Hi, we need a six-axis motion platform of our own, the Stewart kind: a platform on six legs that surges, sways, heaves, rolls, pitches and yaws. Our crews run motion trials at customers' sites (refuelling gear, docking gear, camera mounts), and hired machines are never free when we want them. We'd build 60 a year for our depots. Our own technicians look after them, so they must be able to change a leg on site with tools that fit in the van.

It carries 300 kg, with the centre of gravity up to 300 mm above the mounting face. About mid-height, one axis at a time, I want ±200 mm of surge and sway, ±130 mm of heave, ±15° of roll and pitch and ±30° of yaw, at 400 mm/s, 25°/s and 0.5 g. If the mains fail, or someone hits the emergency stop (to ISO 13850), the load stays up. Our adapter frames bolt down with six M10 screws in three pairs at 120°. The holes of a pair are 110 mm apart, and their line is 330 mm from the centre.

It works indoors, in dry but dusty halls with concrete floors that we may drill. There is 230 V single phase on a 32 A circuit, and we want 4.4 kW at most. It has to roll through a 1.4 m doorway and weigh under 350 kg without the load. When parked, the mounting face can't be higher than 1.3 m, or our stackers won't reach. Aim for €16,000 each, parts and assembly. How it's made, and by whom, is up to you.

The designer's answer:

**What the trials ask of one leg**

With the ring, upper joints and rods, about 370 kg moves. At mid-height the legs lean 25°, so each carries 370 × 9.81 / (6 × 0.907) = 0.67 kN at rest. Heaving at 0.5 g makes that 1.0 kN. The turning parts act like 195 kg more per leg and add 0.87 kN, so the peak in heave is 1.9 kN. A sideways sine of 0.6 g asks more: an estimated 2.8 kN at its peak and 1.65 kN rms. The lasting load is worst in uneven sets of strokes: I estimate 1.73 kN at rest in the worst one, still to be tested. That figure sizes the motor; the brake must hold more.

**Joint circles, stroke and the doorway**

The lower joints stand in three pairs, 670 mm from the centre, and the upper ones 435 mm out, turned by 60°. A round base over the lower joints would be 1.45 m across and miss the doorway. A triangle with cut tips measures 1.38 by 1.23 m over its casters and goes through narrow side first.

Pin to pin, a leg is 932 mm when parked. Heave of ±130 mm uses 236 mm of stroke, and 30° of yaw extends a leg by 278 mm from park. I take 270 mm of working stroke with 30 mm of run-out at each end, so work ends at 300 mm. More travel would bring some sets of legs near a singular pose.

**Motor in line with the screw**

A motor folded beside the barrel would save the 203 mm of motor and coupling housing, and park the ring some 0.25 m lower. The in-line leg already parks the face at 1.14 m, under the 1.3 m limit. The belt and pulleys of a folded leg would be cost without use. Two 15 mm side plates carry the thrust round the motor to a foot plate.

A 600 W servo of 1.91 N m drives a 20 × 5 ball screw directly: 2π × 1.91 × 0.9 / 0.005 = 2.16 kN continuous, and 6.4 kN at its 5.7 N m peak. A 400 W motor of 1.27 N m gives 1.44 kN and cannot lift steadily out of the worst pose. A 10 mm lead halves the thrust to 1.08 kN and fails too. Heave at 400 mm/s moves a leg at up to 370 mm/s, or 4,440 rpm of the motor's 6,000. There 600 W still gives 1.46 kN.

The screw stands in two 7202 angular contact bearings. Its nut pushes a keyed piston and a chromed 35 mm rod in a 50 mm bore. A bronze bush guides the rod, and a wiper keeps the dust out.

**Two crossed axes at each end**

Rod ends would be cheap, but they tilt only some 15° each way. The ring's own roll uses that up before the leg has swung. Each joint is therefore a fork that swivels on two 32005 taper roller bearings, with a 16 mm pin across it and a needle bearing in the eye. Two such joints and a keyed slide lack one rotation, so the upper eye also turns in the rod's end.

For the fork I combine the hardest blow, 11 kN on the rear buffer, with the largest lean, 79°: 11,000 × sin 79° × 48 mm / 1,534 mm³ = 338 N/mm² in the 25 mm shank. Normalised C45 yields at about 305, so forks are 42CrMo4, quenched and tempered to about 650.

A leg in line with a swivel's axis would lock that joint. The controller keeps every leg 5° away from this, which is what ends pitch at 18°.

**Holding and stopping the load**

Each motor has a 2 N m spring brake, which holds 2 × 2π / 0.005 = 2.5 kN. That covers the 1.73 kN within the stroke, but not the 2.68 kN with legs on their buffers. The pendant's stop button makes the drives stop and set the brakes. A safety relay cuts the brake supply 0.2 s later, so a brake closes even if its drive hangs.

Magnetic switches trip 2 mm past the stroke and leave 28 mm to stop in. I estimate 7 mm at 500 mm/s, and 27 mm if the ring runs away sideways at 850 mm/s, both to be tested. Behind them, polyurethane buffers take 75 J at the rear and 55 J at the front.

**Keeping it on the floor**

On its three feet the machine resists tipping with 590 kg × 0.333 m. With the ring at mid-height, the load and the moving parts, up to 1.63 m high, overcome that at about 0.34 g, and sooner when the ring is higher or off centre. Ballast for 0.5 g would add some 270 kg and break the mass limit. Six floor ties do it instead: an anchored plate, a 40 mm post and an M12 screw each. I estimate 1.1 kN of lift on each at 0.6 g and 6 kN in a limit stop, for which each site's anchors are to be chosen. The casters let the base down onto the posts.

**The ring**

The ring is 6061 plate, 1,000 mm across, 20 mm thick and open in the middle: 0.633 m² × 0.02 m × 2,700 = 34 kg. The same ring in steel weighs 65 kg more and would take the machine to 355 kg.

**Making sixty a year**

Sixty machines mean 360 legs and 720 joints: enough for jigs, too few for casting tools. The cost aim decides that housing, cover, fork and pin are the same at both ends of a leg, so each is one turned part made 720 times. The cage and the cylinder's end blocks are milled aluminium.

The barrels add up to 200 m of profile a year. An extruded and drawn section brings switch slots, keyway and screw ports with it, and needs sawing, facing, drilling, tapping and honing. Base, hood and tray are laser-cut steel. Motors, drives, screws, bearings and casters are bought.

**Supply and leads**

Six 230 V drives stand on a tray under the hood and share one braking resistor, which lies in heat paste on the base plate. No cable goes to the ring. Motor, encoder and switch leads drop from each leg to coded plugs beside its joint, with slack for the whole swing.

The hood's top has a 430 mm hole for the warm air, through which a hand or a dropped screw would reach the 230 V gear. A 470 mm lid stands 5 mm above it on six sleeves. It reaches (470 − 430) / 2 = 20 mm past the hole, so a dropped screw lands on it or beside it. Most screw heads in the machine measure 5.7 mm or more and can't slip under. The motors' cover screws, with heads of 4.5 mm, and headless screws still could, if they rolled those 20 mm inward. The lid is polycarbonate, bought cut and drilled, and needs no earth wire. I estimate 220 W of losses under the hood at full power. Through its 1.1 m² of skin alone, at 5.5 W/m²K, they would warm the air inside by 36 K. With the draught under the lid I estimate 25 K, to be tested.

The controller must work out the power of each motion beforehand, and slow it where the six motors would give more than 6 × 600 W = 3.6 kW together. This limit isn't in the model yet. Rising at 400 mm/s, that leaves 0.9 × 600 / 0.37 = 1.46 kN a leg. A leg needs 0.67 kN at rest and 2.4 kN more for each g, so 0.33 g is left. The full 0.5 g lasts up to some 300 mm/s.

**Building and mending**

Joints and legs are built on the bench. The wired tray, hood and lower joints go on the base, then the six legs are pinned on and propped, and the ring comes down with its joints. To change a leg, a technician props the ring, unplugs the leads, draws two pins, swaps the leg, and then sets the zero and recalibrates.

**Check against the brief**

- Payload, 300 kg at 300 mm: to be tested, with an estimated 1.73 kN asked of 2.16 kN.
- Travel: met, with ±265 mm surge and ±280 mm sway (200 asked), ±147 mm heave (130), ±19° roll and ±18° pitch (15) and ±35° yaw (30), one at a time.
- Speed and 0.5 g: to be tested, and only with the floor ties fitted. Turning at 25°/s moves the upper pins at 0.436 × 0.45 m = 0.2 m/s, within the legs' 0.5 m/s. Rising at 400 mm/s and 0.5 g at once takes 6 × 1.9 kN × 0.37 m/s = 4.2 kW before losses, so the controller must keep the two apart, which leaves 0.33 g at 400 mm/s. Whether the trials need both at once is still to be asked. Above 250 mm/s the continuous thrust falls, so extreme poses cannot be held at full speed.
- Load stays up: missed with legs on their buffers, otherwise to be tested. Within the stroke the brakes hold 2.5 kN against the estimated 1.73 kN. With legs on their buffers I estimate 2.68 kN, which the brakes hold only with the screw's friction. ISO 13850 is to be assessed.
- Adapter frame: met, with three pairs of M10 threads 16 mm deep, 110 mm apart on lines 330 mm from the centre.
- Supply: to be tested. All six motors at rated power, 3.6 kW at their shafts, draw 4.4 kW and 31 A, at a power factor of 0.62. The controller must let them give no more, and even that leaves no margin.
- Doorway of 1.4 m: met, 1.27 m over casters and ring and about 1.3 m over the hanging leads. Parked height: met, 1.14 m.
- Mass: 290 kg estimated, to be weighed.
- Changing a leg on site: to be tested. The pins are pressed in, so the van needs a C-frame press.
- Cost: not costed; parts and assembly must be priced against the €16,000. The shared joints, six like legs, in-line drive and extruded barrel serve it.

Two weak spots remain. Only the controller keeps the joints from locking, and the hood is open at its vents, its notches and under its lid, so the machine must stay dry, and how the drives stand the dust is to be tested.

Four needs of safety are still missed. Their remedies aren't in the model that follows, and all four hold up its release:

1. Choose a stronger brake: 2.68 kN without friction takes 2,680 × 0.005 / (2π) = 2.13 N m, plus a margin to be set. Whether a motor with a 60 mm flange can be had with it is to be found out. The motor may grow longer, but the foot plate is 12 mm behind it.
2. Add switches to the floor ties that keep the safety relay open until all six are fitted. They must see that the screw holds in its floor plate, because it can also stand in its hole with no plate below. How they do so is to be worked out.
3. Add a pose monitor, separate from the controller, that opens the safety relay before a joint locks and a fork can break. What it measures the pose by is to be worked out, as the controller already relies on the six encoders.
4. Close the three cable notches round their leads. They are 150 by 62 mm, and a hand can reach through them to the 230 V gear. The gap under the lid needs a mesh against small screws and washers.

design.py (build123d, millimetres) builds the pieces and their assembly, and ends with product, the parts list, where each made piece names the folder of its shop programs. Its other words: bodies: what moves as one, the first standing still; joins: how the copies of a body hold; joints: a tree, each at 0 in the pose drawn; stops: copies that meet at the end of a range; loops: pins that close a linkage; couples: gears, screws, belts and cables; cables: drawn only; order: each copy with the way it comes from, and how far; show: about six seconds of the product at work; yearly: how many are made in a year; spec: the ratings, loads, sizes and flows of such a product; drives: what moves each axis; tools: tool points with their payload; tolerances: datums, sizes and fits that matter, by piece. Part 1 of 3:

FILE: design.py
"""Six-axis Stewart motion platform: a ring on six in-line servo cylinders, for 300 kg."""
import math

from build123d import *


# ---------------------------------------------------------------- layout
CASTER_H, BASE_T = 120, 15
BASE_Z = CASTER_H + BASE_T
BASE_TIP, BASE_TIP_W, BASE_CORNER = 730, 230, 8
THIRDS = (0, 120, 240)
LOW_R, UP_R, PAIR_GAP = 670, 435, 160  # pairs of joints, from the centre
LEG_L = 932  # pin to pin, parked on the rear buffer
STROKE, OVERTRAVEL = 270, 30  # working stroke, and the run-out at each end; more in all would bring the legs near a singular pose
TRAVEL = STROKE + 2 * OVERTRAVEL  # buffer to buffer
RING_D, RING_BORE, RING_T, RING_EDGE = 1000, 440, 20, 1
PAYLOAD_R, PAYLOAD_GAP, PAYLOAD_DEPTH = 330, 110, 16
CASTER_R, CASTER_HOLES = 680, 70
TIE_R, TIE_GAP, TIE_HOLE, TIE_POST_D = 430, 660, 14, 40  # six floor ties, fitted on site before any loaded run; each bears 1.1 kN of lift at 0.6 g and 6 kN in a limit stop
TIE_SCREW, TIE_WASHER = (12, 140), (13, 30, 6)
FLOOR_PLATE, FLOOR_PLATE_R, ANCHOR_GAP = (150, 60, 15), 8, 100  # takes two M12 anchors, of the kind that the site's floor asks for
TIE_POST_L = CASTER_H - FLOOR_PLATE[2]

# ---------------------------------------------------------------- screws; in joints, legs and casters they are set with thread lock
PITCH = {3: 0.5, 4: 0.7, 5: 0.8, 6: 1, 10: 1.5, 12: 1.75}
CORE = {3: 2.5, 4: 3.3, 5: 4.2, 6: 5, 10: 8.5, 12: 10.2}
CLEAR = {3: 3.4, 4: 4.5, 5: 5.5, 6: 6.6, 10: 11}
SINK = {5: 9.5, 6: 11}
CAP_HEAD = {5: (8.5, 4), 6: (10, 5), 10: (16, 8), 12: (18, 10)}  # ISO 4762: head, key
BUTTON_HEAD = {3: (5.7, 1.65, 2), 4: (7.6, 2.2, 2.5), 5: (9.5, 2.75, 3), 6: (10.5, 3.3, 4)}  # ISO 7380: head, height, key
CLINCH = {3: (4.2, 6.3, 1.5), 4: (5.4, 7.9, 2), 5: (6.4, 8.7, 2)}  # self-clinching nuts: hole, body, height
LEAD_IN = 0.5
BUSH_PRESS, SEAL_PRESS = 0.06, 0.08  # what bushes and seals are sold over their seats' size

# ---------------------------------------------------------------- swivel joint, from its mounting face
PIN_H = 88
FLANGE_D, FLANGE_TOP, BOSS_D, BOSS_TOP = 105, 29, 72, 44.5
JOINT_PCD, JOINT_SCREWS, JOINT_SEAT, JOINT_TAP = 90, 8, 22, 16
COVER_T = 5
COVER_BORE, COVER_FLOOR = 43, -3  # room for the fork's nut and its tab washer
PILOT_D, PILOT_H, PILOT_PLAY = 46, 5, 0.1
TAPER, TAPER_CUP, TAPER_Z = (25, 47, 15), 11.5, 7  # 32005 X, a pair back to back
CUP_SEAT = TAPER[1] - 0.02  # the middle of N7
WEB_Z, WEB_T, WEB_BORE = TAPER_Z + TAPER[2], 3, 41  # the shoulder between the two cups
TAPER_TOP = WEB_Z + WEB_T + TAPER[2]
FORK_SEAL = (37, 47, 4)
KM5 = (25, 38, 7, 1.5)  # ISO 2982-2: thread, outside, height, pitch
MB5 = (25.1, 32, 42, 1.25, 5, 10.5, 13)  # ISO 2982-2: bore, face, over the tabs, thickness, a tab's width, inner tab from the axis, outer tabs
NUT_SLOT, NUT_CONE, TAB_CONE, TAB_BENT, TAB_PLAY = 2, 30, 25, 3.5, 0.2  # a slot's depth, the angles of nut and tabs, the bent tab's length
FORK_D, FORK_Z, FORK_TOP, FORK_ROUND, FORK_FLATS, SHANK_END = 60, 45, 108, 15, 46, -2
SLOT_W, SLOT_FLOOR = 24, 56
SLOT_LEAD = 1.5  # leads the eye into the slot
PIN_D, PIN_HEAD, PIN_HEAD_H, PIN_L = 16, 22, 8, 60  # ground to h5, as the needles run on it
PIN_THREAD_L, PIN_RELIEF, PIN_TAPER = 15, (13.4, 1.5), (15.2, 1.5)  # the taper leads the shank into ears and seals: diameter, length
EAR_BORE = PIN_D - 0.02  # P6: the pin is pressed into both ears
PIN_SOCKET, PIN_SOCKET_HOLE = (8, 5), (8.2, 6.5)  # a key holds the pin against its nut: across, deep
PIN_NECK = (14.6, 2.5, 0.5)  # run-out for the wheel: diameter, width, radius
PIN_NUT = (15, 30, 12, 1)  # M15x1, so that the thread passes both ears and the seals with 0.5 a side
NEEDLE = (16.03, 22, 20)  # HK1620
NEEDLE_SEAT = NEEDLE[1] - 0.02  # N6, which gives the drawn cup its size
EYE_WASHER, EYE_RECESS = (16.5, 26, 1.5), (26.1, 0.5)  # each washer is bonded in a recess of the eye
EYE_D, EYE_W, EYE_FLAT_L = 36, 21.7, 30

# ---------------------------------------------------------------- cylinder, from its lower pin
SQUARE, CORNER_R, BARREL_CORNER, BOLT_SQUARE = 64, 5, 7, 50
FOOT_Z, FOOT_T, FOOT_SEAT = 43, 15, 10
EYE_FLANGE_D, EYE_FLANGE_T, EYE_PCD, EYE_SCREWS, EYE_PILOT = 64, 8, 52, 6, (30, 3)
SPRING_WASHER = (6.1, 9.9, 1.6)  # DIN 7980
SPACER_T, SPACER_R, SIDE_T, SIDE_L, SIDE_BEVEL = 8, 2.5, 15, 207, (11, 23)
SIDE_PITCH, SIDE_SEAT, SIDE_TAP = 20, 9, 14
CAGE_W = SQUARE + 2 * SIDE_T
SIDE_Z = FOOT_Z + FOOT_T + SPACER_T
BLOCK_Z = SIDE_Z + SIDE_L
MOUNT_H, MOUNT_ROWS, MOUNT_TAP = 62, (22, 39), 13
MOUNT_ROOM, MOUNT_NECK, MOUNT_SPIGOT = (38, 54), 29, 5
MOUNT_BOLTS, MOUNT_SEAT = (50, 20), 29
KEYHOLE_D, KEYHOLE_X, KEYHOLE_Z = 6, 11, (25, 43)
MOTOR_Z = BLOCK_Z - MOUNT_H
MOTOR_W, MOTOR_L, MOTOR_FLANGE, MOTOR_PCD, MOTOR_PILOT, MOTOR_SHAFT = 60, 141, 9, 70, (50, 3), (14, 30)  # 60 servo flange
POWER_BOX, ENCODER_BOX = (40, 14, 38, -87), (30, 12, 27, -126)  # wide, high, long, middle
MOTOR_SEAMS, MOTOR_FLUTE, ENCODER_FLUTE, ENCODER_PCD = (-10, -66, -109), 13, 19, 53  # behind flange, stator and brake; the corners are fluted for the screws
LID_SEAM, LID_SCREW_Z = 8, 6  # on the boxes: from the rear edge, from the middle
GLAND_D, GLAND_L, BOX_SCREW = 10, 4, (4.5, 1.2, 2)  # on the motor's boxes: head, height, key
COUPLING_D, COUPLING_L, COUPLING_Z = 34, 32, MOTOR_Z + 18
BLOCK_H, BLOCK_EDGE, BLOCK_SEAT, BLOCK_SPIGOT = 33, 2, 12, 5
ANGULAR = (15, 35, 11)  # 7202, a pair
SCREW_SEAL = (20, 28, 4)
SHIM = (29, 34.8, 0.3)  # picked at assembly, so that the coupling housing both seats and clamps the outer rings
KM2, MB2 = (15, 25, 5, 1), (15.1, 21, 28, 1, 4, 6, 11)  # as KM5 and MB5
SHOULDER_Z = BLOCK_Z + MOUNT_SPIGOT + SHIM[2] + 2 * ANGULAR[2]
BARREL_Z, BARREL_L, BARREL_TAP = BLOCK_Z + BLOCK_H, 560, 17
BARREL_BORE, BARREL_RAW, SPIGOT_PLAY = 50, 49.7, 0.05  # honed to H8; the extruder draws the profile over a plug to H11, and straight within 0.1
BARREL_MOUTH = (51.5, 2)  # leads in bands and spigots: diameter, depth
TSLOT_Y, TSLOT_MOUTH, TSLOT_ROOM = 13, (5, 1.2), (6.6, 5)  # wide, deep
FLUTE, FLUTE_TOP, FLUTE_SIDE = (1.6, 0.8), 18, 22
VENT_Z = 17
PORTS = {"breather": (5, (VENT_Z, BARREL_L - VENT_Z)), "nipple": (6, (BARREL_L / 2,))}
CAP_Z, CAP_T, CAP_SPIGOT, CAP_SEAT, CAP_LIP = BARREL_Z + BARREL_L, 17, 13, 10.5, (36.5, 3)
ROD_BUSH, WIPER = (35.06, 39, 20), (35, 42, 4)  # the bush closes to H9 when pressed in
REAR_BUFFER, FRONT_BUFFER = (25, 44, 45), (36.5, 46, 55)  # polyurethane, 95 Shore A; squeezed by 30% they take 75 and 55 J, at 11 and 6.6 kN
BUFFER_WASHER = (25, 44, 4)  # spreads the ball nut's blow over the rear buffer
SCREW_D, SCREW_LEAD, SCREW_L, SCREW_TAIL, SCREW_DRIVE = 20, 5, 490, 52, (12, 17)
SCREW_STEP, SCREW_TIP, SCREW_TIP_TAP = (12.5, 4), (10, 4.8), 10  # shoulder and journal of the tip bearing
NUT_D, NUT_L, NUT_NOSE = 38, 45, 14
REAR_BUFFER_Z, FRONT_BUFFER_Z = BARREL_Z + BLOCK_SPIGOT, CAP_Z - CAP_SPIGOT - FRONT_BUFFER[2]
NUT_Z = REAR_BUFFER_Z + REAR_BUFFER[2] + BUFFER_WASHER[2]
PISTON_Z, PISTON_D, PISTON_THREAD, PISTON_SOCKET = NUT_Z + NUT_L, 49.4, (32, 1.5), 10
PISTON_L, PISTON_FLATS = FRONT_BUFFER_Z - TRAVEL - PISTON_Z, (46, 24, 44)  # for a spanner: across, from, to
BAND, BAND_Z, MAGNET = (46.94, 49.94, 10), (8, PISTON_L - 13), (40.1, 47, 5)  # the bands have 0.05 to 0.2 of play in the anodised bore
PISTON_PORT, PISTON_PORT_Z = 3, 22  # lets grease to the nut near mid-stroke, and the rod's air to the keyway
KEY_W, KEY_H, KEY_L, KEY_Z, KEY_FLOOR, KEYWAY = 8, 6, 22, 37, 21.7, (8.3, 28.2)
ROD_D, ROD_BORE, ROD_L, ROD_THREAD_L, ROD_RELIEF = 35, 25, 463, 28, (29.6, 3)  # unhardened cylinder tube, sold chromed to f7 and honed to H9
ROD_FLATS = (32, 42, 60)  # for a spanner, on the length that never reaches the bush: across, from, to
ROD_Z = PISTON_Z + PISTON_L - PISTON_SOCKET - ROD_THREAD_L
ROD_TOP = ROD_Z + ROD_L  # still in the wiper when the rear buffer is squeezed
ROD_SOCKET = (23, 28.4, 36)  # thread's depth, then the room for the swivel's nut
TIP_BEARING, TIP_WASHER = (10, 19, 5), (4.3, 12, 1)  # 6800
TIP_GUIDE_D, TIP_GUIDE_L, TIP_GUIDE_LIP, TIP_GUIDE_FLATS = 24.7, 11, (17, 3), 23  # the flats let the rod's air by
TIP_GUIDE_BORE = TIP_BEARING[1] - 0.08
SLEEVE_THREAD, SLEEVE_L, SLEEVE_FLANGE, SLEEVE_FLATS, SLEEVE_RELIEF = (30, 1.5), 20, 6, 32, (27.6, 3)
SWIVEL_BUSH, THRUST, THRUST_Z, THRUST_ROOM = (15, 19, 20), (15, 28, 4), 2.5, 28.6
NECK_L = LEG_L - ROD_TOP - THRUST_Z - THRUST[2]
BACKING = (15, 28, 2.75)  # backs the lower thrust bearing, and bridges the thread's relief
STEM_D, STEM_L, STEM_THREAD_L, STEM_RELIEF = 14.96, 41, 7.5, (13.4, 1.5)
SWITCH_L, SWITCH_Z = 28, PISTON_Z + MAGNET[2] / 2
SWITCH_TRIP, SWITCH_RANGE = 2, 32  # each sees the magnet from just past the stroke right onto the buffer
SWITCH_IN = OVERTRAVEL - SWITCH_TRIP - SWITCH_RANGE / 2
SWITCH_SEATS = ((1, SWITCH_IN), (-1, TRAVEL - SWITCH_IN))  # side, travel
CLIP_Z = MOTOR_Z + 20  # holds the switches' leads

# ---------------------------------------------------------------- hood and tray, from the base plate's top
HOOD_T, HOOD_BEND, HOOD_R, HOOD_WALL, HOOD_H, HOOD_SLOPE, HOOD_HOLE = 1.5, 1.5, 365, 251, 333, 45, 430
VENT, VENT_PITCH, VENT_COUNT, VENT_MID = (40, 8), (80, 30), (4, 3), 130
NOTCH_W, NOTCH_H, NOTCH_R = 150, 62, 12
HOOD_FOOT, HOOD_SCREW_GAP, HOOD_SCREW_R = 26, 340, 350  # the vent panels' feet turn inward, and are screwed to the base plate from below
HOOD_FLOAT_HOLE, HOOD_WASHER = 12, (5.3, 25, 1.5)  # each screw floats 3.5 every way, for a weldment that holds 3
HOOD_PLAY = 9  # a side, between the feet and the tray that they drop past
STUD_AT, STUD_D, STUD_L = (0, -250), 5, 10  # the hood's earth, flush with its top
HANDLE_R, HANDLE_SPAN, HANDLE_H, HANDLE_HOLES, HANDLE_FOOT = 255, 104, 46, 136, 3
HANDLE_TURNS = (120, 300)
LID_D, LID_T, LID_GAP, LID_PCD = 470, 3, 5, 450  # the gap lets warm air out, and is lower than all screw heads but those of the motors' covers, of 4.5
TRAY_T, TRAY_BEND, TRAY_R, TRAY_RIM, TRAY_RIM_L, TRAY_LIFT, TRAY_POST_R = 2.5, 2.5, HOOD_R - HOOD_FOOT - HOOD_PLAY, 21, 360, 20, 355
TRAY_Z, TRAY_TURN = BASE_Z + TRAY_LIFT + TRAY_T, 30
DRIVES, DRIVE_X, DRIVE_PITCH, DRIVE_SIZE, DRIVE_HOLES = 6, 195, 55, (170, 50, 150), 182
DRIVE_PORTS = {"mains": -72, "motor": -47, "brake supply": -31, "encoder": -10, "signals": 24, "bus in": 52, "bus out": 71}
SUPPLY_AT, SUPPLY_SIZE, SUPPLY_HOLES = (55, 0, 90), (159, 30, 97), 173
FILTER_AT, FILTER_SIZE, FILTER_HOLES = (35, -205, 0), (85, 54, 40), 101
RESISTOR_AT, RESISTOR_SIZE, RESISTOR_HOLES = (0, 215), (335, 60, 30), 351  # it lies in heat paste on the base plate, which cools it
RESISTOR_WINDOW = (376, 76, 12)  # in the tray, to keep the resistor's heat from drives and leads: long, wide, radius
RAIL_AT, RAIL_L, RAIL_HOLES = (-90, -15, 90), 370, 350  # 35 mm rail to EN 60715
RAIL_W, RAIL_H = 35, 7.5
RAIL_SEATS = {"Mains terminals": -142, "Contactor": -99, "Drive terminals": -32, "Earth terminals": 34, "Safety relay": 80, "24 V terminals": 133}
CARD_AT, CARD_SIZE, CARD_T, CARD_HOLES, CARD_HOLE_D, CARD_LIFT = (-225, 0, 90), (130, 84), 1.6, (120, 74), 3.2, 10
CARD_PLUGS = {"24 V": -44, "signals": -19, "serial": 40, "host": -40, "bus": 40}  # along the front and the rear edge
JACK_PEGS, JACK_PEG_Y, JACK_PEG_D = 11.43, 31.36, 3.25  # RJ45 jack HR911105A
SIDE_R = 418  # fittings between the hood and the plate's edge
INLET_X, INLET_HOLES, INLET_GLAND, BREAKER_X, BREAKER_HOLES = 100, 112, (32, 25), -170, 58  # the gland: across, height
BREAKER_SIZE, BREAKER_RIVETS = (36, 82, 50, 72, 2), (56, 30)  # wide, long, shoulder, high, poles
SHROUD_L, SHROUD_GRIP = 10, (15, 10, 28)  # the breaker's terminal covers, each with two cord grips: across, long, height
EARTH_X, EARTH_SCREW, EARTH_PAD = 10, 5, (20, 0.3)  # the pad is milled, and masked from the paint
STOP_AT, STOP_BOX, STOP_PITCH = (0, 1100), (106, 68, 52), 44  # the operator's pendant, laid down outside all that the ring can sweep
STOP_LEAD_D, CLAMP_X, CLAMP_LUG = 7, 90, 11
FEED_CLAMP_X, FEED_CLAMP_R = (56, 70), 275  # on the tray, where the two mains cables come in
PLUGS, PLUG_LUG = {"power": (13, -580), "limits": (85, -535), "encoder": (150, -560)}, 15
PLUG_SIZES = {"power": (16, 46, 15), "limits": (14, 30, 9), "encoder": (13, 38, 13)}  # three families that do not mate

UP, DOWN = (Align.CENTER, Align.CENTER, Align.MIN), (Align.CENTER, Align.CENTER, Align.MAX)
TAN30 = math.tan(math.radians(30))


# ---------------------------------------------------------------- places
def turned(x, y, angle):
    c, s = math.cos(math.radians(angle)), math.sin(math.radians(angle))
    return x * c - y * s, x * s + y * c


def circle_of(pcd, count, start=0):
    return [turned(pcd / 2, 0, start + 360 * k / count) for k in range(count)]


def corners(a, b):
    return [(sx * a / 2, sy * b / 2) for sx, sy in ((1, 1), (-1, 1), (-1, -1), (1, -1))]


def at(place, x, y, z=0):
    return (place * Pos(x, y, z)).position


def way(place, x, y, z):
    return at(place, x, y, z) - place.position


def lugs(place, gap):
    return [place * Pos(s * gap / 2, 0) for s in (-1, 1)]


def plan(places):
    return [(p.position.X, p.position.Y) for p in places]


HANDS = [(a, s) for a in THIRDS for s in (-1, 1)]  # each leg's pair and side
LOW_XY = [turned(s * PAIR_GAP / 2, -LOW_R, a) for a, s in HANDS]
UP_XY = [turned(-s * PAIR_GAP / 2, -UP_R, a + 60 * s) for a, s in HANDS]
RISE = math.sqrt(LEG_L**2 - math.dist(LOW_XY[0], UP_XY[0]) ** 2)
RING_Z = BASE_Z + 2 * PIN_H + RISE
LOW_PINS = [Vector(*p, BASE_Z + PIN_H) for p in LOW_XY]
UP_PINS = [Vector(*p, RING_Z - PIN_H) for p in UP_XY]
LEGS = [Plane(a, Vector(0, 0, 1).cross(b - a), b - a).location for a, b in zip(LOW_PINS, UP_PINS)]  # x: the pins, y: the upper face
HOUSINGS = [Pos(*p, BASE_Z) * Rot(0, 0, a) for p, (a, s) in zip(LOW_XY, HANDS)]
HOUSINGS += [Pos(*p, RING_Z) * Rot(0, 0, a + 60 * s) * Rot(180, 0, 0) for p, (a, s) in zip(UP_XY, HANDS)]
FORKS = [Plane(h.position, way(leg, s, 0, 0), way(h, 0, 0, 1)).location for h, leg, (a, s) in zip(HOUSINGS, LEGS * 2, HANDS * 2)]
PINS = [f * Pos(0, 0, PIN_H) * Rot(0, 90, 0) for f in FORKS]  # z: toward the pin's head
JOINT_HOLES, EYE_HOLES = circle_of(JOINT_PCD, JOINT_SCREWS), circle_of(EYE_PCD, EYE_SCREWS)
BOLTS, MOTOR_HOLES = corners(BOLT_SQUARE, BOLT_SQUARE), circle_of(MOTOR_PCD, 4, 45)
MOUNT_HOLES, FOOT_HOLES = corners(*MOUNT_BOLTS), corners(SQUARE + SIDE_T, 2 * SIDE_PITCH)
SIDE_HOLES = [(k * SIDE_PITCH, MOTOR_Z + z - SIDE_Z) for z in MOUNT_ROWS for k in (-1, 0, 1)]
PAYLOAD_HOLES = [turned(s * PAYLOAD_GAP / 2, -PAYLOAD_R, a) for a, s in HANDS]
TIE_PLACES = [Rot(0, 0, a) * Pos(s * TIE_GAP / 2, TIE_R) for a, s in HANDS]
TIES, ANCHOR_HOLES = plan(TIE_PLACES), plan(lugs(Pos(), ANCHOR_GAP))
BASE_OUTLINE = [turned(s * BASE_TIP_W / 2, -BASE_TIP, a) for a, s in HANDS]

DECKS = [Pos(0, 0, BASE_Z) * Rot(0, 0, a) for a in range(0, 360, 60)]  # -y faces a wall of the hood
CASTERS = [Rot(0, 0, a) * Pos(0, -CASTER_R, CASTER_H) for a in THIRDS]
CASTER_SCREWS = [c * Pos(*p) for c in CASTERS for p in corners(CASTER_HOLES, CASTER_HOLES)]
HANDLES = [Rot(0, 0, a) * Pos(0, -HANDLE_R, BASE_Z + HOOD_H) for a in HANDLE_TURNS]
HANDLE_SCREWS = [p for h in HANDLES for p in lugs(h, HANDLE_HOLES)]
LID_SCREWS = [Pos(*p, BASE_Z + HOOD_H) for p in circle_of(LID_PCD, 6)]
HOOD_SCREWS = [p for d in DECKS[1::2] for p in lugs(d * Pos(0, -HOOD_SCREW_R), HOOD_SCREW_GAP)]
TRAY_POSTS = circle_of(2 * TRAY_POST_R, 6)
INLET, BREAKER, EARTH = (DECKS[1] * Pos(x, -SIDE_R) * Rot(0, 0, a) for x, a in ((INLET_X, 0), (BREAKER_X, 90), (EARTH_X, 0)))
STOP, CLAMP = Pos(*STOP_AT), DECKS[3] * Pos(CLAMP_X, -SIDE_R)
PLUG_SEATS = {kind: [DECKS[a // 60] * Pos(s * x, y) * Rot(0, 0, 90 - 90 * s) for a, s in HANDS] for kind, (x, y) in PLUGS.items()}
PLUG_PLACES = [p for seats in PLUG_SEATS.values() for p in seats]
RESISTOR = Rot(0, 0, TRAY_TURN) * Pos(*RESISTOR_AT, BASE_Z)
DECK_SCREWS = [*lugs(INLET, INLET_HOLES), *lugs(BREAKER, BREAKER_HOLES), CLAMP * Pos(CLAMP_LUG, 0), *(p * Pos(PLUG_LUG, 0) for p in PLUG_PLACES),
               *lugs(RESISTOR, RESISTOR_HOLES)]
TRAY = Pos(0, 0, TRAY_Z) * Rot(0, 0, TRAY_TURN)
SUPPLY, FILTER, RAIL, CARD = (TRAY * Pos(x, y) * Rot(0, 0, a) for x, y, a in (SUPPLY_AT, FILTER_AT, RAIL_AT, CARD_AT))
DRIVE_PLACES = [TRAY * Pos(DRIVE_X, (k - (DRIVES - 1) / 2) * DRIVE_PITCH) for k in range(DRIVES)]
TRAY_EARTH = TRAY * Pos(-170, -130)
FEED_CLAMPS = [Pos(x, -FEED_CLAMP_R, TRAY_Z) * Rot(0, 0, a) for x, a in zip(FEED_CLAMP_X, (180, 0))]
TRAY_SCREWS = [*(p for d in DRIVE_PLACES for p in lugs(d, DRIVE_HOLES)), *lugs(SUPPLY, SUPPLY_HOLES), *lugs(FILTER, FILTER_HOLES),
               *lugs(RAIL, RAIL_HOLES), *(p * Pos(CLAMP_LUG, 0) for p in FEED_CLAMPS)]
CARD_SPOTS = [(k * CARD_HOLES[0] / 2, s * CARD_HOLES[1] / 2) for k in (-1, 0, 1) for s in (-1, 1)]
CARD_POSTS = [CARD * Pos(*p) for p in CARD_SPOTS]
LUG_T, LOCK_WASHER = 1.5, (5.3, 10, 0.6)
HOOD_EARTH = Pos(*STUD_AT, BASE_Z + HOOD_H - HOOD_T) * Rot(180, 0, 0)
EARTHS = (TRAY_EARTH, EARTH * Pos(0, 0, -EARTH_PAD[1]), HOOD_EARTH)  # bare metal, toothed washer, then the lug of one wire
BASE_TAPS = {6: [*plan(h * Pos(*p) for h in HOUSINGS[:6] for p in JOINT_HOLES), *TRAY_POSTS], 10: plan(CASTER_SCREWS), EARTH_SCREW: plan([EARTH])}
DECK_TAP = 8
RING_TAPS = plan(h * Pos(*p) for h in HOUSINGS[6:] for p in JOINT_HOLES)
TRAY_NUTS = {4: plan(TRAY_SCREWS), 3: plan(CARD_POSTS), EARTH_SCREW: plan([TRAY_EARTH])}


# ---------------------------------------------------------------- features
def broken(points):
    """An outline whose corners (a, b, size) are chamfered by that size."""
    out = []
    for k, p in enumerate(points):
        for q in (points[k - 1], points[(k + 1) % len(points)])[: 2 if len(p) > 2 else 1]:
            f = p[2] / math.dist(p[:2], q[:2]) if len(p) > 2 else 0
            out.append((p[0] + (q[0] - p[0]) * f, p[1] + (q[1] - p[1]) * f))
    return out


def half(points):
    """The half section of a round piece, as (diameter, z, chamfer)."""
    with BuildSketch(Plane.XZ) as section:
        Polygon(*broken([(p[0] / 2, *p[1:]) for p in points]), align=None)
    return section.sketch


def level(z, up=1):
    """A face square to z, looking up or down."""
    return Plane((0, 0, z), (1, 0, 0), (0, 0, up))


def drill(face, spots, d, depth):
    """Holes into a face; spots are points of the piece, or x and y on a level face."""
    places = [Plane(p if len(p) == 3 else (*p, face.origin.Z), face.x_dir, face.z_dir) for p in spots]
    with Locations(*places):
        Cylinder(d / 2, depth, align=DOWN, mode=Mode.SUBTRACT)


def tap(face, spots, size, depth, drilled=None):
    """Blind threads, drilled three pitches deeper."""
    drill(face, spots, size, depth)
    drill(face, spots, CORE[size], drilled or depth + 3 * PITCH[size])


def counterbore(face, spots, size, sunk, depth):
    drill(face, spots, CLEAR[size], depth)
    drill(face, spots, SINK[size], sunk)


def cross_bore(x, z, d):
    """A hole along x, with a lead-in where its pin or bearing enters."""
    drill(Plane.YZ, [(x, 0, z)], d, 2 * x)
    with Locations(Plane((x, 0, z), z_dir=(1, 0, 0))):
        Cone(d / 2, d / 2 + LEAD_IN, LEAD_IN, align=DOWN, mode=Mode.SUBTRACT)


def bore(section):
    revolve(half(section), Axis.Z, mode=Mode.SUBTRACT)


def block(size, middle, mode=Mode.ADD):
    """A box that stands on its place."""
    with Locations(middle):
        Box(*size, align=UP, mode=mode)


def flats(across, z0, z1):
    for s in (-1, 1):
        block((20, 80, z1 - z0), (s * (across / 2 + 10), 0, z0), Mode.SUBTRACT)


def tab_way(washer, z0, z1):
    """The keyway for a washer's inner tab, on the +x side of a thread: open at z0, and of full width to z1."""
    wide, floor = washer[4], washer[5] - TAB_PLAY
    with BuildSketch(Plane.YZ.offset(floor)) as keyway:
        with Locations((0, (z0 + z1) / 2)):
            SlotCenterToCenter(z1 - z0, wide, rotation=90)
    return dict(to_extrude=keyway.sketch, amount=wide, mode=Mode.SUBTRACT)


# ---------------------------------------------------------------- base and ring
def make_base_plate():
    with BuildPart() as plate:
        with BuildSketch() as outline:
            Polygon(*BASE_OUTLINE, align=None)
            fillet(outline.vertices(), BASE_CORNER)
        extrude(amount=-BASE_T)
        drill(level(0), LOW_XY, PILOT_D, BASE_T)
        drill(level(0), TIES, TIE_HOLE, BASE_T)
        drill(level(0), plan(HOOD_SCREWS), HOOD_FLOAT_HOLE, BASE_T)
        drill(level(0), plan([EARTH]), *EARTH_PAD)
        for size, spots in BASE_TAPS.items():
            drill(level(0), spots, size, BASE_T)
        tap(level(0), plan(DECK_SCREWS), 4, DECK_TAP)
    return plate.part


def make_floor_plate():
    """Anchored to the floor, where it stays when the machine is rolled away."""
    long, wide, thick = FLOOR_PLATE
    with BuildPart() as plate:
        with BuildSketch():
            RectangleRounded(long, wide, FLOOR_PLATE_R)
        extrude(amount=thick)
        drill(level(thick), ANCHOR_HOLES, TIE_HOLE, thick)
        drill(level(thick), [(0, 0)], TIE_SCREW[0], thick)
    return plate.part


def make_tie_post():
    """Stands between floor plate and base plate; the tie screw draws all three together."""
    return make_sleeve(TIE_HOLE, TIE_POST_D, TIE_POST_L, LEAD_IN)


def make_top_ring():
    with BuildPart() as ring:
        revolve(half([(RING_BORE, 0, RING_EDGE), (RING_D, 0, RING_EDGE), (RING_D, RING_T, RING_EDGE), (RING_BORE, RING_T, RING_EDGE)]), Axis.Z)
        drill(level(0, -1), UP_XY, PILOT_D, PILOT_H + 0.5)
        tap(level(0, -1), RING_TAPS, 6, JOINT_TAP, RING_T)
        tap(level(RING_T), PAYLOAD_HOLES, 10, PAYLOAD_DEPTH, RING_T)
    return ring.part


# ---------------------------------------------------------------- swivel joint
HOUSING_OUT = [(FLANGE_D, COVER_T, 0.5), (FLANGE_D, FLANGE_TOP, 1), (BOSS_D, FLANGE_TOP), (BOSS_D, BOSS_TOP, 1.5)]
HOUSING_IN = [(CUP_SEAT, BOSS_TOP, LEAD_IN), (CUP_SEAT, WEB_Z + WEB_T), (WEB_BORE, WEB_Z + WEB_T), (WEB_BORE, WEB_Z), (CUP_SEAT, WEB_Z), (CUP_SEAT, COVER_T, LEAD_IN)]
COVER_OUT = [(PILOT_D - PILOT_PLAY, -PILOT_H, LEAD_IN), (PILOT_D - PILOT_PLAY, 0), (FLANGE_D, 0), (FLANGE_D, COVER_T),
             (TAPER[1] - PILOT_PLAY, COVER_T), (TAPER[1] - PILOT_PLAY, TAPER_Z, LEAD_IN)]
FORK_SHANK = [(KM5[0], SHANK_END, 1.2), (KM5[0], TAPER_Z), (KM5[0] - 2.4, TAPER_Z), (KM5[0] - 2.4, TAPER_Z + 3), (TAPER[0], TAPER_Z + 3),
              (TAPER[0], TAPER_TOP), (FORK_SEAL[0], TAPER_TOP, LEAD_IN), (FORK_SEAL[0], FORK_Z), (FORK_D, FORK_Z, 0.5)]
PIN_THREAD_Z = PIN_THREAD_L - PIN_L
PIN_SHANK_Z = PIN_THREAD_Z + PIN_RELIEF[1]
PIN_OUT = [(PIN_NUT[0], -PIN_L, 0.8), (PIN_NUT[0], PIN_THREAD_Z), (PIN_RELIEF[0], PIN_THREAD_Z), (PIN_RELIEF[0], PIN_SHANK_Z), (PIN_TAPER[0], PIN_SHANK_Z),
           (PIN_D, PIN_SHANK_Z + PIN_TAPER[1]), (PIN_D, -PIN_NECK[1]), (PIN_NECK[0], -PIN_NECK[1]), (PIN_NECK[0], 0), (PIN_HEAD, 0), (PIN_HEAD, PIN_HEAD_H, 0.8)]
LOWER_EYE_OUT = [(EYE_D, 0), (EYE_D, FOOT_Z - EYE_FLANGE_T), (EYE_FLANGE_D, FOOT_Z - EYE_FLANGE_T, 0.5), (EYE_FLANGE_D, FOOT_Z),
                 (EYE_PILOT[0] - 0.05, FOOT_Z), (EYE_PILOT[0] - 0.05, FOOT_Z + EYE_PILOT[1], LEAD_IN)]
STEM_THREAD_Z = -NECK_L - STEM_L + STEM_THREAD_L
FORK_TAB_WAY, STEM_TAB_WAY = (MB5, SHANK_END, TAPER_Z + 1), (MB2, -NECK_L - STEM_L, STEM_THREAD_Z + 1)
UPPER_EYE_OUT = [(KM2[0], -NECK_L - STEM_L, 0.8), (KM2[0], STEM_THREAD_Z), (STEM_RELIEF[0], STEM_THREAD_Z), (STEM_RELIEF[0], STEM_THREAD_Z + STEM_RELIEF[1]),
                 (STEM_D, STEM_THREAD_Z + STEM_RELIEF[1]), (STEM_D, -NECK_L), (EYE_D, -NECK_L, 0.8), (EYE_D, 0)]


def solid_section(outside):
    return [(0, outside[0][1]), *outside, (0, outside[-1][1])]


def make_joint_housing():
    with BuildPart() as housing:
        revolve(half(HOUSING_OUT + HOUSING_IN), Axis.Z)
        counterbore(level(FLANGE_TOP), JOINT_HOLES, 6, FLANGE_TOP - JOINT_SEAT, FLANGE_TOP)
    return housing.part


def make_joint_cover():
    """The bright disc under each housing: it shuts in the bearings' grease, and pilots the joint in the base plate or the ring."""
    with BuildPart() as cover:
        revolve(half(COVER_OUT + [(COVER_BORE, TAPER_Z), (COVER_BORE, COVER_FLOOR), (0, COVER_FLOOR), (0, -PILOT_H)]), Axis.Z)
        drill(level(COVER_T), JOINT_HOLES, CLEAR[6], COVER_T)
    return cover.part


def make_fork():
    with BuildPart() as fork:
        revolve(half(solid_section(FORK_SHANK + [(FORK_D, FORK_TOP)])), Axis.Z)
        fillet(fork.edges().filter_by(GeomType.CIRCLE).sort_by(Axis.Z)[-1], FORK_ROUND)
        flats(FORK_FLATS, FORK_Z, FORK_TOP)
        block((SLOT_W, 2 * FORK_D, FORK_TOP), (0, 0, SLOT_FLOOR), Mode.SUBTRACT)
        with BuildSketch(Plane.XZ):
            with Locations((0, FORK_TOP)):
                Trapezoid(SLOT_W + 2 * SLOT_LEAD, SLOT_LEAD, 45, rotation=180, align=(Align.CENTER, Align.MIN))
        extrude(amount=FORK_D, both=True, mode=Mode.SUBTRACT)
        cross_bore(FORK_FLATS / 2, PIN_H, EAR_BORE)
        extrude(**tab_way(*FORK_TAB_WAY))
    return fork.part


def make_cross_pin():
    with BuildPart() as pin:
        revolve(half(solid_section(PIN_OUT)), Axis.Z)
        fillet([e for e in pin.edges().filter_by(GeomType.CIRCLE) if math.isclose(2 * e.radius, PIN_NECK[0])], PIN_NECK[2])
        drill(level(PIN_HEAD_H), [(0, 0)], *PIN_SOCKET_HOLE)
        extrude(**socket(PIN_SOCKET[0], PIN_HEAD_H, PIN_SOCKET[1]))
    return pin.part


def bearing_seat():
    """An eye's bore for the needle bearing, with a recess for a washer at each end."""
    for s in (-1, 1):
        drill(Plane((0, 0, 0), z_dir=(s, 0, 0)), [(s * EYE_W / 2, 0, 0)], *EYE_RECESS)
    cross_bore(EYE_W / 2 - EYE_RECESS[1], 0, NEEDLE_SEAT)


def make_lower_eye():
    with BuildPart() as eye:
        revolve(half(solid_section(LOWER_EYE_OUT)), Axis.Z)
        Sphere(EYE_D / 2)
        flats(EYE_W, -EYE_D, EYE_FLAT_L)
        bearing_seat()
        drill(level(FOOT_Z), EYE_HOLES, CLEAR[6], EYE_FLANGE_T)
    return eye.part


def make_upper_eye():
    with BuildPart() as eye:
        revolve(half(solid_section(UPPER_EYE_OUT)), Axis.Z)
        Sphere(EYE_D / 2)
        flats(EYE_W, -EYE_FLAT_L, EYE_D)
        bearing_seat()
        extrude(**tab_way(*STEM_TAB_WAY))
    return eye.part


# ---------------------------------------------------------------- motor cage
def make_foot_plate():
    with BuildPart() as foot:
        Box(CAGE_W, SQUARE, FOOT_T, align=UP)
        bore(solid_section([(EYE_PILOT[0] + 2 * LEAD_IN, 0), (EYE_PILOT[0], LEAD_IN), (EYE_PILOT[0], EYE_PILOT[1] + 0.5)]))
        drill(level(0, -1), EYE_HOLES, 6, FOOT_T)
        counterbore(level(0, -1), FOOT_HOLES, 6, FOOT_SEAT, FOOT_T)
    return foot.part


def make_spacer():
    with BuildPart() as spacer:
        Box(SIDE_T, SQUARE, SPACER_T, align=UP)
        fillet(spacer.edges().filter_by(Axis.Z), SPACER_R)
        drill(level(SPACER_T), [(0, -SIDE_PITCH), (0, SIDE_PITCH)], CLEAR[6], SPACER_T)
    return spacer.part


def make_side_plate():
    with BuildPart() as side:
        with BuildSketch(Plane.XZ):
            Polygon((0, 0), (SIDE_T, 0), (SIDE_T, SIDE_L - SIDE_BEVEL[1]), (SIDE_T - SIDE_BEVEL[0], SIDE_L), (0, SIDE_L), align=None)
        extrude(amount=SQUARE / 2, both=True)
        counterbore(Plane.YZ, [(SIDE_T, y, z) for y, z in SIDE_HOLES], 5, SIDE_T - SIDE_SEAT, SIDE_T)
        tap(level(0, -1), [(SIDE_T / 2, -SIDE_PITCH), (SIDE_T / 2, SIDE_PITCH)], 6, SIDE_TAP)
    return side.part


def make_coupling_housing():
    with BuildPart() as mount:
        Box(SQUARE, SQUARE, MOUNT_H, align=UP)
        top = MOUNT_H + MOUNT_SPIGOT
        revolve(half(solid_section([(ANGULAR[1] - 0.05, MOUNT_H), (ANGULAR[1] - 0.05, top, LEAD_IN)])), Axis.Z)  # clamps the outer rings
        pilot, deep = MOTOR_PILOT[0], MOTOR_PILOT[1] + 0.5
        bore(solid_section([(pilot + 2 * LEAD_IN, 0), (pilot, LEAD_IN), (pilot, deep), (MOUNT_ROOM[0], deep), MOUNT_ROOM, (MOUNT_NECK, MOUNT_ROOM[1]), (MOUNT_NECK, top)]))
        tap(level(0, -1), MOTOR_HOLES, 5, MOUNT_TAP)
        counterbore(level(0, -1), MOUNT_HOLES, 5, MOUNT_SEAT, MOUNT_H)
        for s in (-1, 1):
            side = Plane((0, 0, 0), z_dir=(s, 0, 0))
            tap(side, [(s * SQUARE / 2, k * SIDE_PITCH, z) for z in MOUNT_ROWS for k in (-1, 1)], 5, MOUNT_TAP)
            drill(side, [(s * SQUARE / 2, 0, z) for z in MOUNT_ROWS], 5, SQUARE / 2)
        drill(Plane.ZX, [(KEYHOLE_X, SQUARE / 2, z) for z in KEYHOLE_Z], KEYHOLE_D, SQUARE / 2)  # for the coupling's key
    return mount.part


# ---------------------------------------------------------------- cylinder
SPIGOT_D = BARREL_BORE - SPIGOT_PLAY
PISTON_OUT = [(MAGNET[0] - 0.1, 0), (MAGNET[0] - 0.1, MAGNET[2]), (PISTON_D, MAGNET[2], LEAD_IN),
              *(p for z in BAND_Z for p in ((PISTON_D, z), (BAND[0], z), (BAND[0], z + BAND[2]), (PISTON_D, z + BAND[2]))), (PISTON_D, PISTON_L, LEAD_IN)]
PISTON_IN = [(ROD_BUSH[0], PISTON_L, LEAD_IN), (ROD_BUSH[0], PISTON_L - PISTON_SOCKET), (PISTON_THREAD[0], PISTON_L - PISTON_SOCKET), (PISTON_THREAD[0], 0)]
ROD_OUT = [(PISTON_THREAD[0], 0, 1.2), (PISTON_THREAD[0], ROD_THREAD_L - ROD_RELIEF[1]), (ROD_RELIEF[0], ROD_THREAD_L - ROD_RELIEF[1]), (ROD_RELIEF[0], ROD_THREAD_L),
           (ROD_D, ROD_THREAD_L, 0.3), (ROD_D, ROD_L, 0.8)]
ROD_IN = [(SLEEVE_THREAD[0], ROD_L), (SLEEVE_THREAD[0], ROD_L - ROD_SOCKET[0]), (ROD_SOCKET[1], ROD_L - ROD_SOCKET[0]), (ROD_SOCKET[1], ROD_L - ROD_SOCKET[2]),
          (ROD_BORE, ROD_L - ROD_SOCKET[2]), (ROD_BORE, 0)]
SLEEVE_OUT = [(SLEEVE_THREAD[0], -SLEEVE_L, 1), (SLEEVE_THREAD[0], -SLEEVE_RELIEF[1]), (SLEEVE_RELIEF[0], -SLEEVE_RELIEF[1]), (SLEEVE_RELIEF[0], 0),
              (ROD_D, 0), (ROD_D, SLEEVE_FLANGE, 0.5)]
SLEEVE_IN = [(THRUST_ROOM, SLEEVE_FLANGE), (THRUST_ROOM, THRUST_Z), (SWIVEL_BUSH[1], THRUST_Z, LEAD_IN), (SWIVEL_BUSH[1], -SLEEVE_L)]
TIP_GUIDE_OUT = [(TIP_GUIDE_D, 0, 0.8), (TIP_GUIDE_D, TIP_GUIDE_L, 0.8)]
TIP_GUIDE_IN = [(TIP_GUIDE_BORE, TIP_GUIDE_L, LEAD_IN), (TIP_GUIDE_BORE, TIP_GUIDE_LIP[1]), TIP_GUIDE_LIP, (TIP_GUIDE_LIP[0], 0)]


def make_bearing_block():
    with BuildPart() as rear:
        Box(SQUARE, SQUARE, BLOCK_H, align=UP)
        chamfer(rear.edges().filter_by(Axis.Z), BLOCK_EDGE)
        top, seat = BLOCK_H + BLOCK_SPIGOT, SHOULDER_Z - BLOCK_Z
        revolve(half(solid_section([(SPIGOT_D, BLOCK_H), (SPIGOT_D, top, LEAD_IN)])), Axis.Z)
        bore(solid_section([(ANGULAR[1] + 2 * LEAD_IN, 0), (ANGULAR[1], LEAD_IN), (ANGULAR[1], seat), (SCREW_SEAL[1], seat),
                            (SCREW_SEAL[1], top - LEAD_IN), (SCREW_SEAL[1] + 2 * LEAD_IN, top)]))
        counterbore(level(0, -1), BOLTS, 6, BLOCK_SEAT, BLOCK_H)
        tap(level(0, -1), MOUNT_HOLES, 5, SIDE_TAP)
    return rear.part


def barrel_section(inside):
    """The extrusion: four slots for switches, fine flutes, screw ports and a keyway."""
    with BuildSketch() as section:
        RectangleRounded(SQUARE, SQUARE, BARREL_CORNER)
        Circle(inside / 2, mode=Mode.SUBTRACT)
        Rectangle(KEYWAY[0], KEYWAY[1], align=(Align.CENTER, Align.MAX), mode=Mode.SUBTRACT)
        with Locations(*BOLTS):
            Circle(CORE[6] / 2, mode=Mode.SUBTRACT)
        with Locations(*corners(SQUARE - TSLOT_MOUTH[1], 2 * TSLOT_Y)):
            Rectangle(TSLOT_MOUTH[1], TSLOT_MOUTH[0], mode=Mode.SUBTRACT)
        with Locations(*corners(SQUARE - TSLOT_MOUTH[1] - TSLOT_ROOM[1], 2 * TSLOT_Y)):
            Rectangle(TSLOT_ROOM[1] - TSLOT_MOUTH[1], TSLOT_ROOM[0], mode=Mode.SUBTRACT)
        with Locations(*corners(2 * FLUTE_TOP, SQUARE)):
            Rectangle(FLUTE[0], 2 * FLUTE[1], mode=Mode.SUBTRACT)
        with Locations(*corners(SQUARE, 2 * FLUTE_SIDE)):
            Rectangle(2 * FLUTE[1], FLUTE[0], mode=Mode.SUBTRACT)
    return section.sketch


def make_barrel():
    with BuildPart() as barrel:
        extrude(barrel_section(BARREL_BORE), BARREL_L)
        mouth, deep = BARREL_MOUTH
        with Locations(level(0, -1), level(BARREL_L)):
            Cone(BARREL_BORE / 2, mouth / 2, deep, align=DOWN, mode=Mode.SUBTRACT)
        drill(level(0, -1), BOLTS, 6, BARREL_TAP)
        drill(level(BARREL_L), BOLTS, 6, BARREL_TAP)
        for size, heights in PORTS.values():
            drill(Plane.ZX, [(0, SQUARE / 2, z) for z in heights], size, SQUARE / 2)
    return barrel.part


def make_front_cap():
    with BuildPart() as cap:
        with BuildSketch():
            RectangleRounded(SQUARE, SQUARE, CORNER_R)
        extrude(amount=CAP_T)
        revolve(half(solid_section([(SPIGOT_D, -CAP_SPIGOT, LEAD_IN), (SPIGOT_D, 0)])), Axis.Z)
        lip, floor = CAP_LIP[1] - CAP_SPIGOT, CAP_T - WIPER[2]
        bore(solid_section([(CAP_LIP[0], -CAP_SPIGOT), (CAP_LIP[0], lip), (ROD_BUSH[1], lip), (ROD_BUSH[1], floor - LEAD_IN), (ROD_BUSH[1] + 2 * LEAD_IN, floor),
                            (WIPER[1], floor), (WIPER[1], CAP_T - LEAD_IN), (WIPER[1] + 2 * LEAD_IN, CAP_T)]))
        counterbore(level(CAP_T), BOLTS, 6, CAP_T - CAP_SEAT, CAP_T)
    return cap.part


def make_piston():
    with BuildPart() as piston:
        revolve(half(PISTON_OUT + PISTON_IN), Axis.Z)
        with BuildSketch(Plane.XZ.offset(KEY_FLOOR)):
            with Locations((0, KEY_Z)):
                SlotOverall(KEY_L, KEY_W, rotation=90)
        extrude(amount=KEY_H, mode=Mode.SUBTRACT)
        drill(Plane.XZ, [(0, -PISTON_D / 2, PISTON_PORT_Z)], PISTON_PORT, PISTON_D)
        flats(*PISTON_FLATS)
    return piston.part


def make_guide_key():
    with BuildPart() as key:
        with BuildSketch():
            SlotOverall(KEY_L - 0.1, KEY_W - 0.1)
        extrude(amount=KEY_H)
    return key.part


def make_rod():
    with BuildPart() as rod:
        revolve(half(ROD_OUT + ROD_IN), Axis.Z)
        flats(*ROD_FLATS)
    return rod.part


def make_swivel_sleeve():
    with BuildPart() as sleeve:
        revolve(half(SLEEVE_OUT + SLEEVE_IN), Axis.Z)
        flats(SLEEVE_FLATS, 0, SLEEVE_FLANGE)
    return sleeve.part


def make_tip_guide():
    """Slides in the rod's bore without turning, and carries the bearing of the screw's far end, which lifts its whirling speed to some 20,000 rpm."""
    with BuildPart() as guide:
        revolve(half(TIP_GUIDE_OUT + TIP_GUIDE_IN), Axis.Z)
        flats(TIP_GUIDE_FLATS, 0, TIP_GUIDE_L)
    return guide.part


def make_sleeve(inside, outside, length, edge=0):
    """A plain ring: bush, seal, washer, band or race."""
    with BuildPart() as ring:
        edges = (edge,) if edge else ()
        revolve(half([(inside, 0, *edges), (outside, 0, *edges), (outside, length, *edges), (inside, length, *edges)]), Axis.Z)
    return ring.part


def make_rear_buffer():
    return make_sleeve(*REAR_BUFFER)


def make_front_buffer():
    return make_sleeve(*FRONT_BUFFER)


# ---------------------------------------------------------------- hood and tray
SLOPE = math.radians(HOOD_SLOPE)
BEND_Z = HOOD_WALL - (HOOD_BEND + HOOD_T) * math.tan(SLOPE / 2)  # where a panel's bend begins
BEND_AXIS_R, FOOT_AXIS_Z = HOOD_R - HOOD_T - HOOD_BEND, HOOD_T + HOOD_BEND
FACET_FOOT = (BEND_AXIS_R + HOOD_BEND * math.cos(SLOPE), BEND_Z + HOOD_BEND * math.sin(SLOPE))  # inner face: radius, height
FACET_L = (HOOD_H - HOOD_T - FACET_FOOT[1]) / math.cos(SLOPE)
HOOD_TOP_R = FACET_FOOT[0] - FACET_L * math.sin(SLOPE)
PANEL_HALF, PANEL_TOP_HALF = FACET_FOOT[0] * TAN30, HOOD_TOP_R * TAN30
TRAY_FLAT_R = TRAY_R - TRAY_T - TRAY_BEND
TRAY_OUTLINE = [turned(s * TRAY_RIM_L / 2, -TRAY_FLAT_R, a) for a in range(0, 360, 60) for s in (-1, 1)]


def notch(grown=0):
    """The cable notch at the foot of a wall."""
    with BuildSketch(Plane.XZ) as shape:
        Rectangle(NOTCH_W + 2 * grown, NOTCH_H + grown, align=(Align.CENTER, Align.MIN))
        fillet(shape.vertices().group_by(Axis.Y)[-1], NOTCH_R + grown)
    return shape.sketch

def make_panel(vented):
    """One wall of the hood with its facet, and with vents and a foot or else a notch; it faces -y."""
    with BuildPart() as panel:
        with BuildSketch(Plane.XZ.offset(HOOD_R - HOOD_T)):
            with Locations((0, BEND_Z)):
                Rectangle(2 * PANEL_HALF, BEND_Z - (FOOT_AXIS_Z if vented else 0), align=(Align.CENTER, Align.MAX))
            if vented:
                with Locations((0, VENT_MID)), GridLocations(*VENT_PITCH, *VENT_COUNT):
                    SlotOverall(*VENT, mode=Mode.SUBTRACT)
        extrude(amount=HOOD_T)
        revolve(panel.faces().sort_by(Axis.Z)[-1], Axis((0, -BEND_AXIS_R, BEND_Z), (-1, 0, 0)), HOOD_SLOPE)
        with BuildSketch(Plane((0, -FACET_FOOT[0], FACET_FOOT[1]), (1, 0, 0), (0, -math.cos(SLOPE), math.sin(SLOPE)))):
            Polygon((-PANEL_HALF, 0), (PANEL_HALF, 0), (PANEL_TOP_HALF, FACET_L), (-PANEL_TOP_HALF, FACET_L), align=None)
        extrude(amount=HOOD_T)
        if vented:
            revolve(panel.faces().sort_by(Axis.Z)[0], Axis((0, -BEND_AXIS_R, FOOT_AXIS_Z), (1, 0, 0)), 90)
            with Locations((0, -BEND_AXIS_R)):
                Box(2 * PANEL_HALF, HOOD_FOOT - FOOT_AXIS_Z, HOOD_T, align=(Align.CENTER, Align.MIN, Align.MIN))
            drill(level(HOOD_T), plan(lugs(Pos(0, -HOOD_SCREW_R), HOOD_SCREW_GAP)), CLINCH[5][0], HOOD_T)
        else:
            extrude(notch(), HOOD_R, mode=Mode.SUBTRACT)
    return panel.part


def make_vent_panel():
    return make_panel(True)


def make_cable_panel():
    return make_panel(False)


def make_hood_top():
    with BuildPart() as top:
        with BuildSketch():
            RegularPolygon(HOOD_TOP_R, 6, major_radius=False)
            Circle(HOOD_HOLE / 2, mode=Mode.SUBTRACT)
        extrude(amount=-HOOD_T)
        drill(level(0), plan(HANDLE_SCREWS + LID_SCREWS), CLINCH[5][0], HOOD_T)
        drill(level(0), [STUD_AT], STUD_D, HOOD_T)
    return top.part


def make_tray():
    with BuildPart() as tray:
        with BuildSketch():
            Polygon(*TRAY_OUTLINE, align=None)
            with Locations(*plan([RESISTOR])):
                RectangleRounded(*RESISTOR_WINDOW, rotation=TRAY_TURN, mode=Mode.SUBTRACT)
        extrude(amount=-TRAY_T)
        for a in range(0, 360, 60):
            with BuildSketch(Plane.YZ.rotated((0, 0, a))) as rim:
                with Locations((-TRAY_FLAT_R, -TRAY_T - TRAY_BEND)):
                    Circle(TRAY_BEND + TRAY_T)
                    Circle(TRAY_BEND, mode=Mode.SUBTRACT)
                    Rectangle(TRAY_RIM, TRAY_RIM, align=(Align.MAX, Align.MIN), mode=Mode.INTERSECT)
                with Locations((-TRAY_R, -TRAY_RIM)):
                    Rectangle(TRAY_T, TRAY_RIM - TRAY_T - TRAY_BEND, align=(Align.MIN, Align.MIN))
            extrude(amount=TRAY_RIM_L / 2, both=True)
        drill(level(0), TRAY_POSTS, CLEAR[6], TRAY_T)
        for size, spots in TRAY_NUTS.items():
            drill(level(0), spots, CLINCH[size][0], TRAY_T)
    return tray.part


def make_control_card():
    with BuildPart() as card:
        with BuildSketch():
            Rectangle(*CARD_SIZE)
        extrude(amount=CARD_T)
        drill(level(CARD_T), CARD_SPOTS, CARD_HOLE_D, CARD_T)
        drill(level(CARD_T), [(CARD_PLUGS[jack] + s * JACK_PEGS / 2, JACK_PEG_Y) for jack in ("host", "bus") for s in (-1, 1)], JACK_PEG_D, CARD_T)
    return card.part


# ---------------------------------------------------------------- bought: fasteners and bearings
def socket(key, top, depth):
    with BuildSketch(Plane.XY.offset(top)) as hexagon:
        RegularPolygon(key / 2, 6, major_radius=False)
    return dict(to_extrude=hexagon.sketch, amount=-depth, mode=Mode.SUBTRACT)


def make_cap_screw(size, length):
    head, key = CAP_HEAD[size]
    with BuildPart() as screw:
        revolve(half(solid_section([(size, -length, 0.6), (size, 0), (head, 0), (head, size, size / 12)])), Axis.Z)
        extrude(**socket(key, size, 0.55 * size))
    return screw.part


def make_button_screw(size, length):
    head, high, key = BUTTON_HEAD[size]
    with BuildPart() as screw:
        revolve(half(solid_section([(size, -length, 0.1 * size), (size, 0), (head, 0), (head, 0.15 * high), (0.85 * head, 0.55 * high), (0.55 * head, high)])), Axis.Z)
        extrude(**socket(key, high, 0.6 * high))
    return screw.part


def make_lock_nut(size, washer):
    """A slotted round nut; its coned face, which looks up, bears on the tab washer."""
    (thread, outside, high, pitch), face, slot = size, washer[1], washer[4]
    cone = (outside - face) / 2 * math.tan(math.radians(NUT_CONE))
    with BuildPart() as nut:
        revolve(half([(thread, 0), (outside, 0, 0.5), (outside, high - cone), (face, high), (thread, high)]), Axis.Z)
        with PolarLocations(outside / 2, 4):
            Box(2 * NUT_SLOT, slot, high, align=UP, mode=Mode.SUBTRACT)
    return nut.part


def make_tab_washer(size, nut):
    """Its inner tab lies in the shaft's keyway; one outer tab is bent down into a slot once the nut is set."""
    inside, face, outside, thick, slot, inner, count = size
    wide, cone, root = slot - TAB_PLAY, (outside - face) / 2 * math.tan(math.radians(TAB_CONE)), nut[1] / 2 - NUT_SLOT + TAB_PLAY
    with BuildPart() as washer:
        revolve(half([(inside, 0), (face, 0), (outside, -cone), (outside, thick - cone), (face, thick), (inside, thick)]), Axis.Z)
        with BuildSketch():
            Circle(face / 2 - TAB_PLAY)
            with PolarLocations(outside / 2, count - 1, 180 + 360 / count, 360 - 360 / count):
                Rectangle(outside - inside, wide)
        extrude(amount=TAB_BENT, both=True, mode=Mode.INTERSECT)
        with BuildSketch(Plane.XZ):
            Polygon((inner, 0), (inside / 2 + 1, 0), (inside / 2 + 1, thick), (inner, thick), align=None)
            Polygon((-inside / 2 - 1, 0), (-inside / 2 - 1, thick), (-root - thick, thick), (-root - thick, -TAB_BENT), (-root, -TAB_BENT), (-root, 0), align=None)
        extrude(amount=wide / 2, both=True)
    return washer.part


def make_spring_washer():
    inside, outside, thick = SPRING_WASHER
    with BuildPart() as washer:
        revolve(half([(inside, 0), (outside, 0, 0.2), (outside, thick, 0.2), (inside, thick)]), Axis.Z)
        block((outside / 2, 0.8, thick), (outside / 2, 0, 0), Mode.SUBTRACT)
    return washer.part


def make_pin_nut():
    """A round nut with three slots, and three locking screws between them."""
    thread, outside, high, pitch = PIN_NUT
    with BuildPart() as nut:
        revolve(half([(thread, 0), (outside, 0, 0.8), (outside, high, 0.8), (thread, high)]), Axis.Z)
        with PolarLocations(outside / 2, 3):
            Box(4, 4, high, align=UP, mode=Mode.SUBTRACT)
        for x, y in circle_of(outside, 3, 60):
            face = Plane((x, y, high / 2), z_dir=(x, y, 0))
            drill(face, [tuple(face.origin)], 5, 1.2)
            with BuildSketch(face):
                RegularPolygon(1.25, 6, major_radius=False)
            extrude(amount=-3.2, mode=Mode.SUBTRACT)
    return nut.part


def make_races(inside, outside, wide, split):
    return make_sleeve(inside, split - 0.1, wide, 0.5), make_sleeve(split + 0.1, outside, wide, 0.5)


def make_pressed(size, press, edge=0):
    """A bearing, bush or seal, as much larger than its seat as it is pressed. A seal's lips lie bent on the shaft"""
    return make_sleeve(size[0], size[1] + press, size[2], edge)


def make_taper_cup():
    with BuildPart() as cup:
        revolve(half([(38.2, 0), (TAPER[1], 0, 0.6), (TAPER[1], TAPER_CUP), (44.8, TAPER_CUP)]), Axis.Z)
    return cup.part


def make_taper_cone():
    """The inner ring with its rollers and cage."""
    with BuildPart() as cone:
        revolve(half([(TAPER[0], 0), (38.1, 0), (44.7, TAPER_CUP), (44.7, 13), (37.5, 13), (37.5, TAPER[2]), (TAPER[0], TAPER[2], 0.6)]), Axis.Z)
    return cone.part


def make_clinch_nut(size):
    hole, body, high = CLINCH[size]
    with BuildPart() as nut:
        revolve(half([(size, -0.9), (hole, -0.9), (hole, 0), (body, 0), (body, high), (size, high)]), Axis.Z)
    return nut.part


def make_earth_stud():
    with BuildPart() as stud:
        revolve(half(solid_section([(STUD_D, 0), (STUD_D, STUD_L, 0.6)])), Axis.Z)
    return stud.part


def make_earth_nut():
    with BuildPart() as nut:
        with BuildSketch():
            RegularPolygon(4, 6, major_radius=False)
            Circle(STUD_D / 2, mode=Mode.SUBTRACT)
        extrude(amount=4.7)
    return nut.part


def make_fitting(size, length, across, high, head=()):
    """A hexagon on a male thread: breather, grease nipple or card post."""
    with BuildPart() as fitting:
        Cylinder(size / 2, length, align=DOWN)
        with BuildSketch():
            RegularPolygon(across / 2, 6, major_radius=False)
        extrude(amount=high)
        if head:
            revolve(half(solid_section([(d, high + z) for d, z in head])), Axis.Z)
        else:
            drill(level(high), [(0, 0)], size, high - 3)
    return fitting.part


# ---------------------------------------------------------------- bought: the drive train
POWER_GLAND = Pos(0, (MOTOR_W + POWER_BOX[1]) / 2, POWER_BOX[3] + POWER_BOX[2] / 2)
ENCODER_GLAND = Pos(0, MOTOR_W / 2 + ENCODER_BOX[1], ENCODER_BOX[3] + LID_SCREW_Z) * Rot(-90, 0, 0)
SCREW_END = SCREW_L + SCREW_STEP[1] + SCREW_TIP[1]


def screw_heads(face, spots):
    """The small socket screws that hold the motor's covers."""
    head, high, key = BOX_SCREW
    with BuildSketch(face) as heads:
        with Locations(*spots):
            Circle(head / 2)
            RegularPolygon(key / 2, 6, major_radius=False, mode=Mode.SUBTRACT)
    extrude(heads.sketch, high)
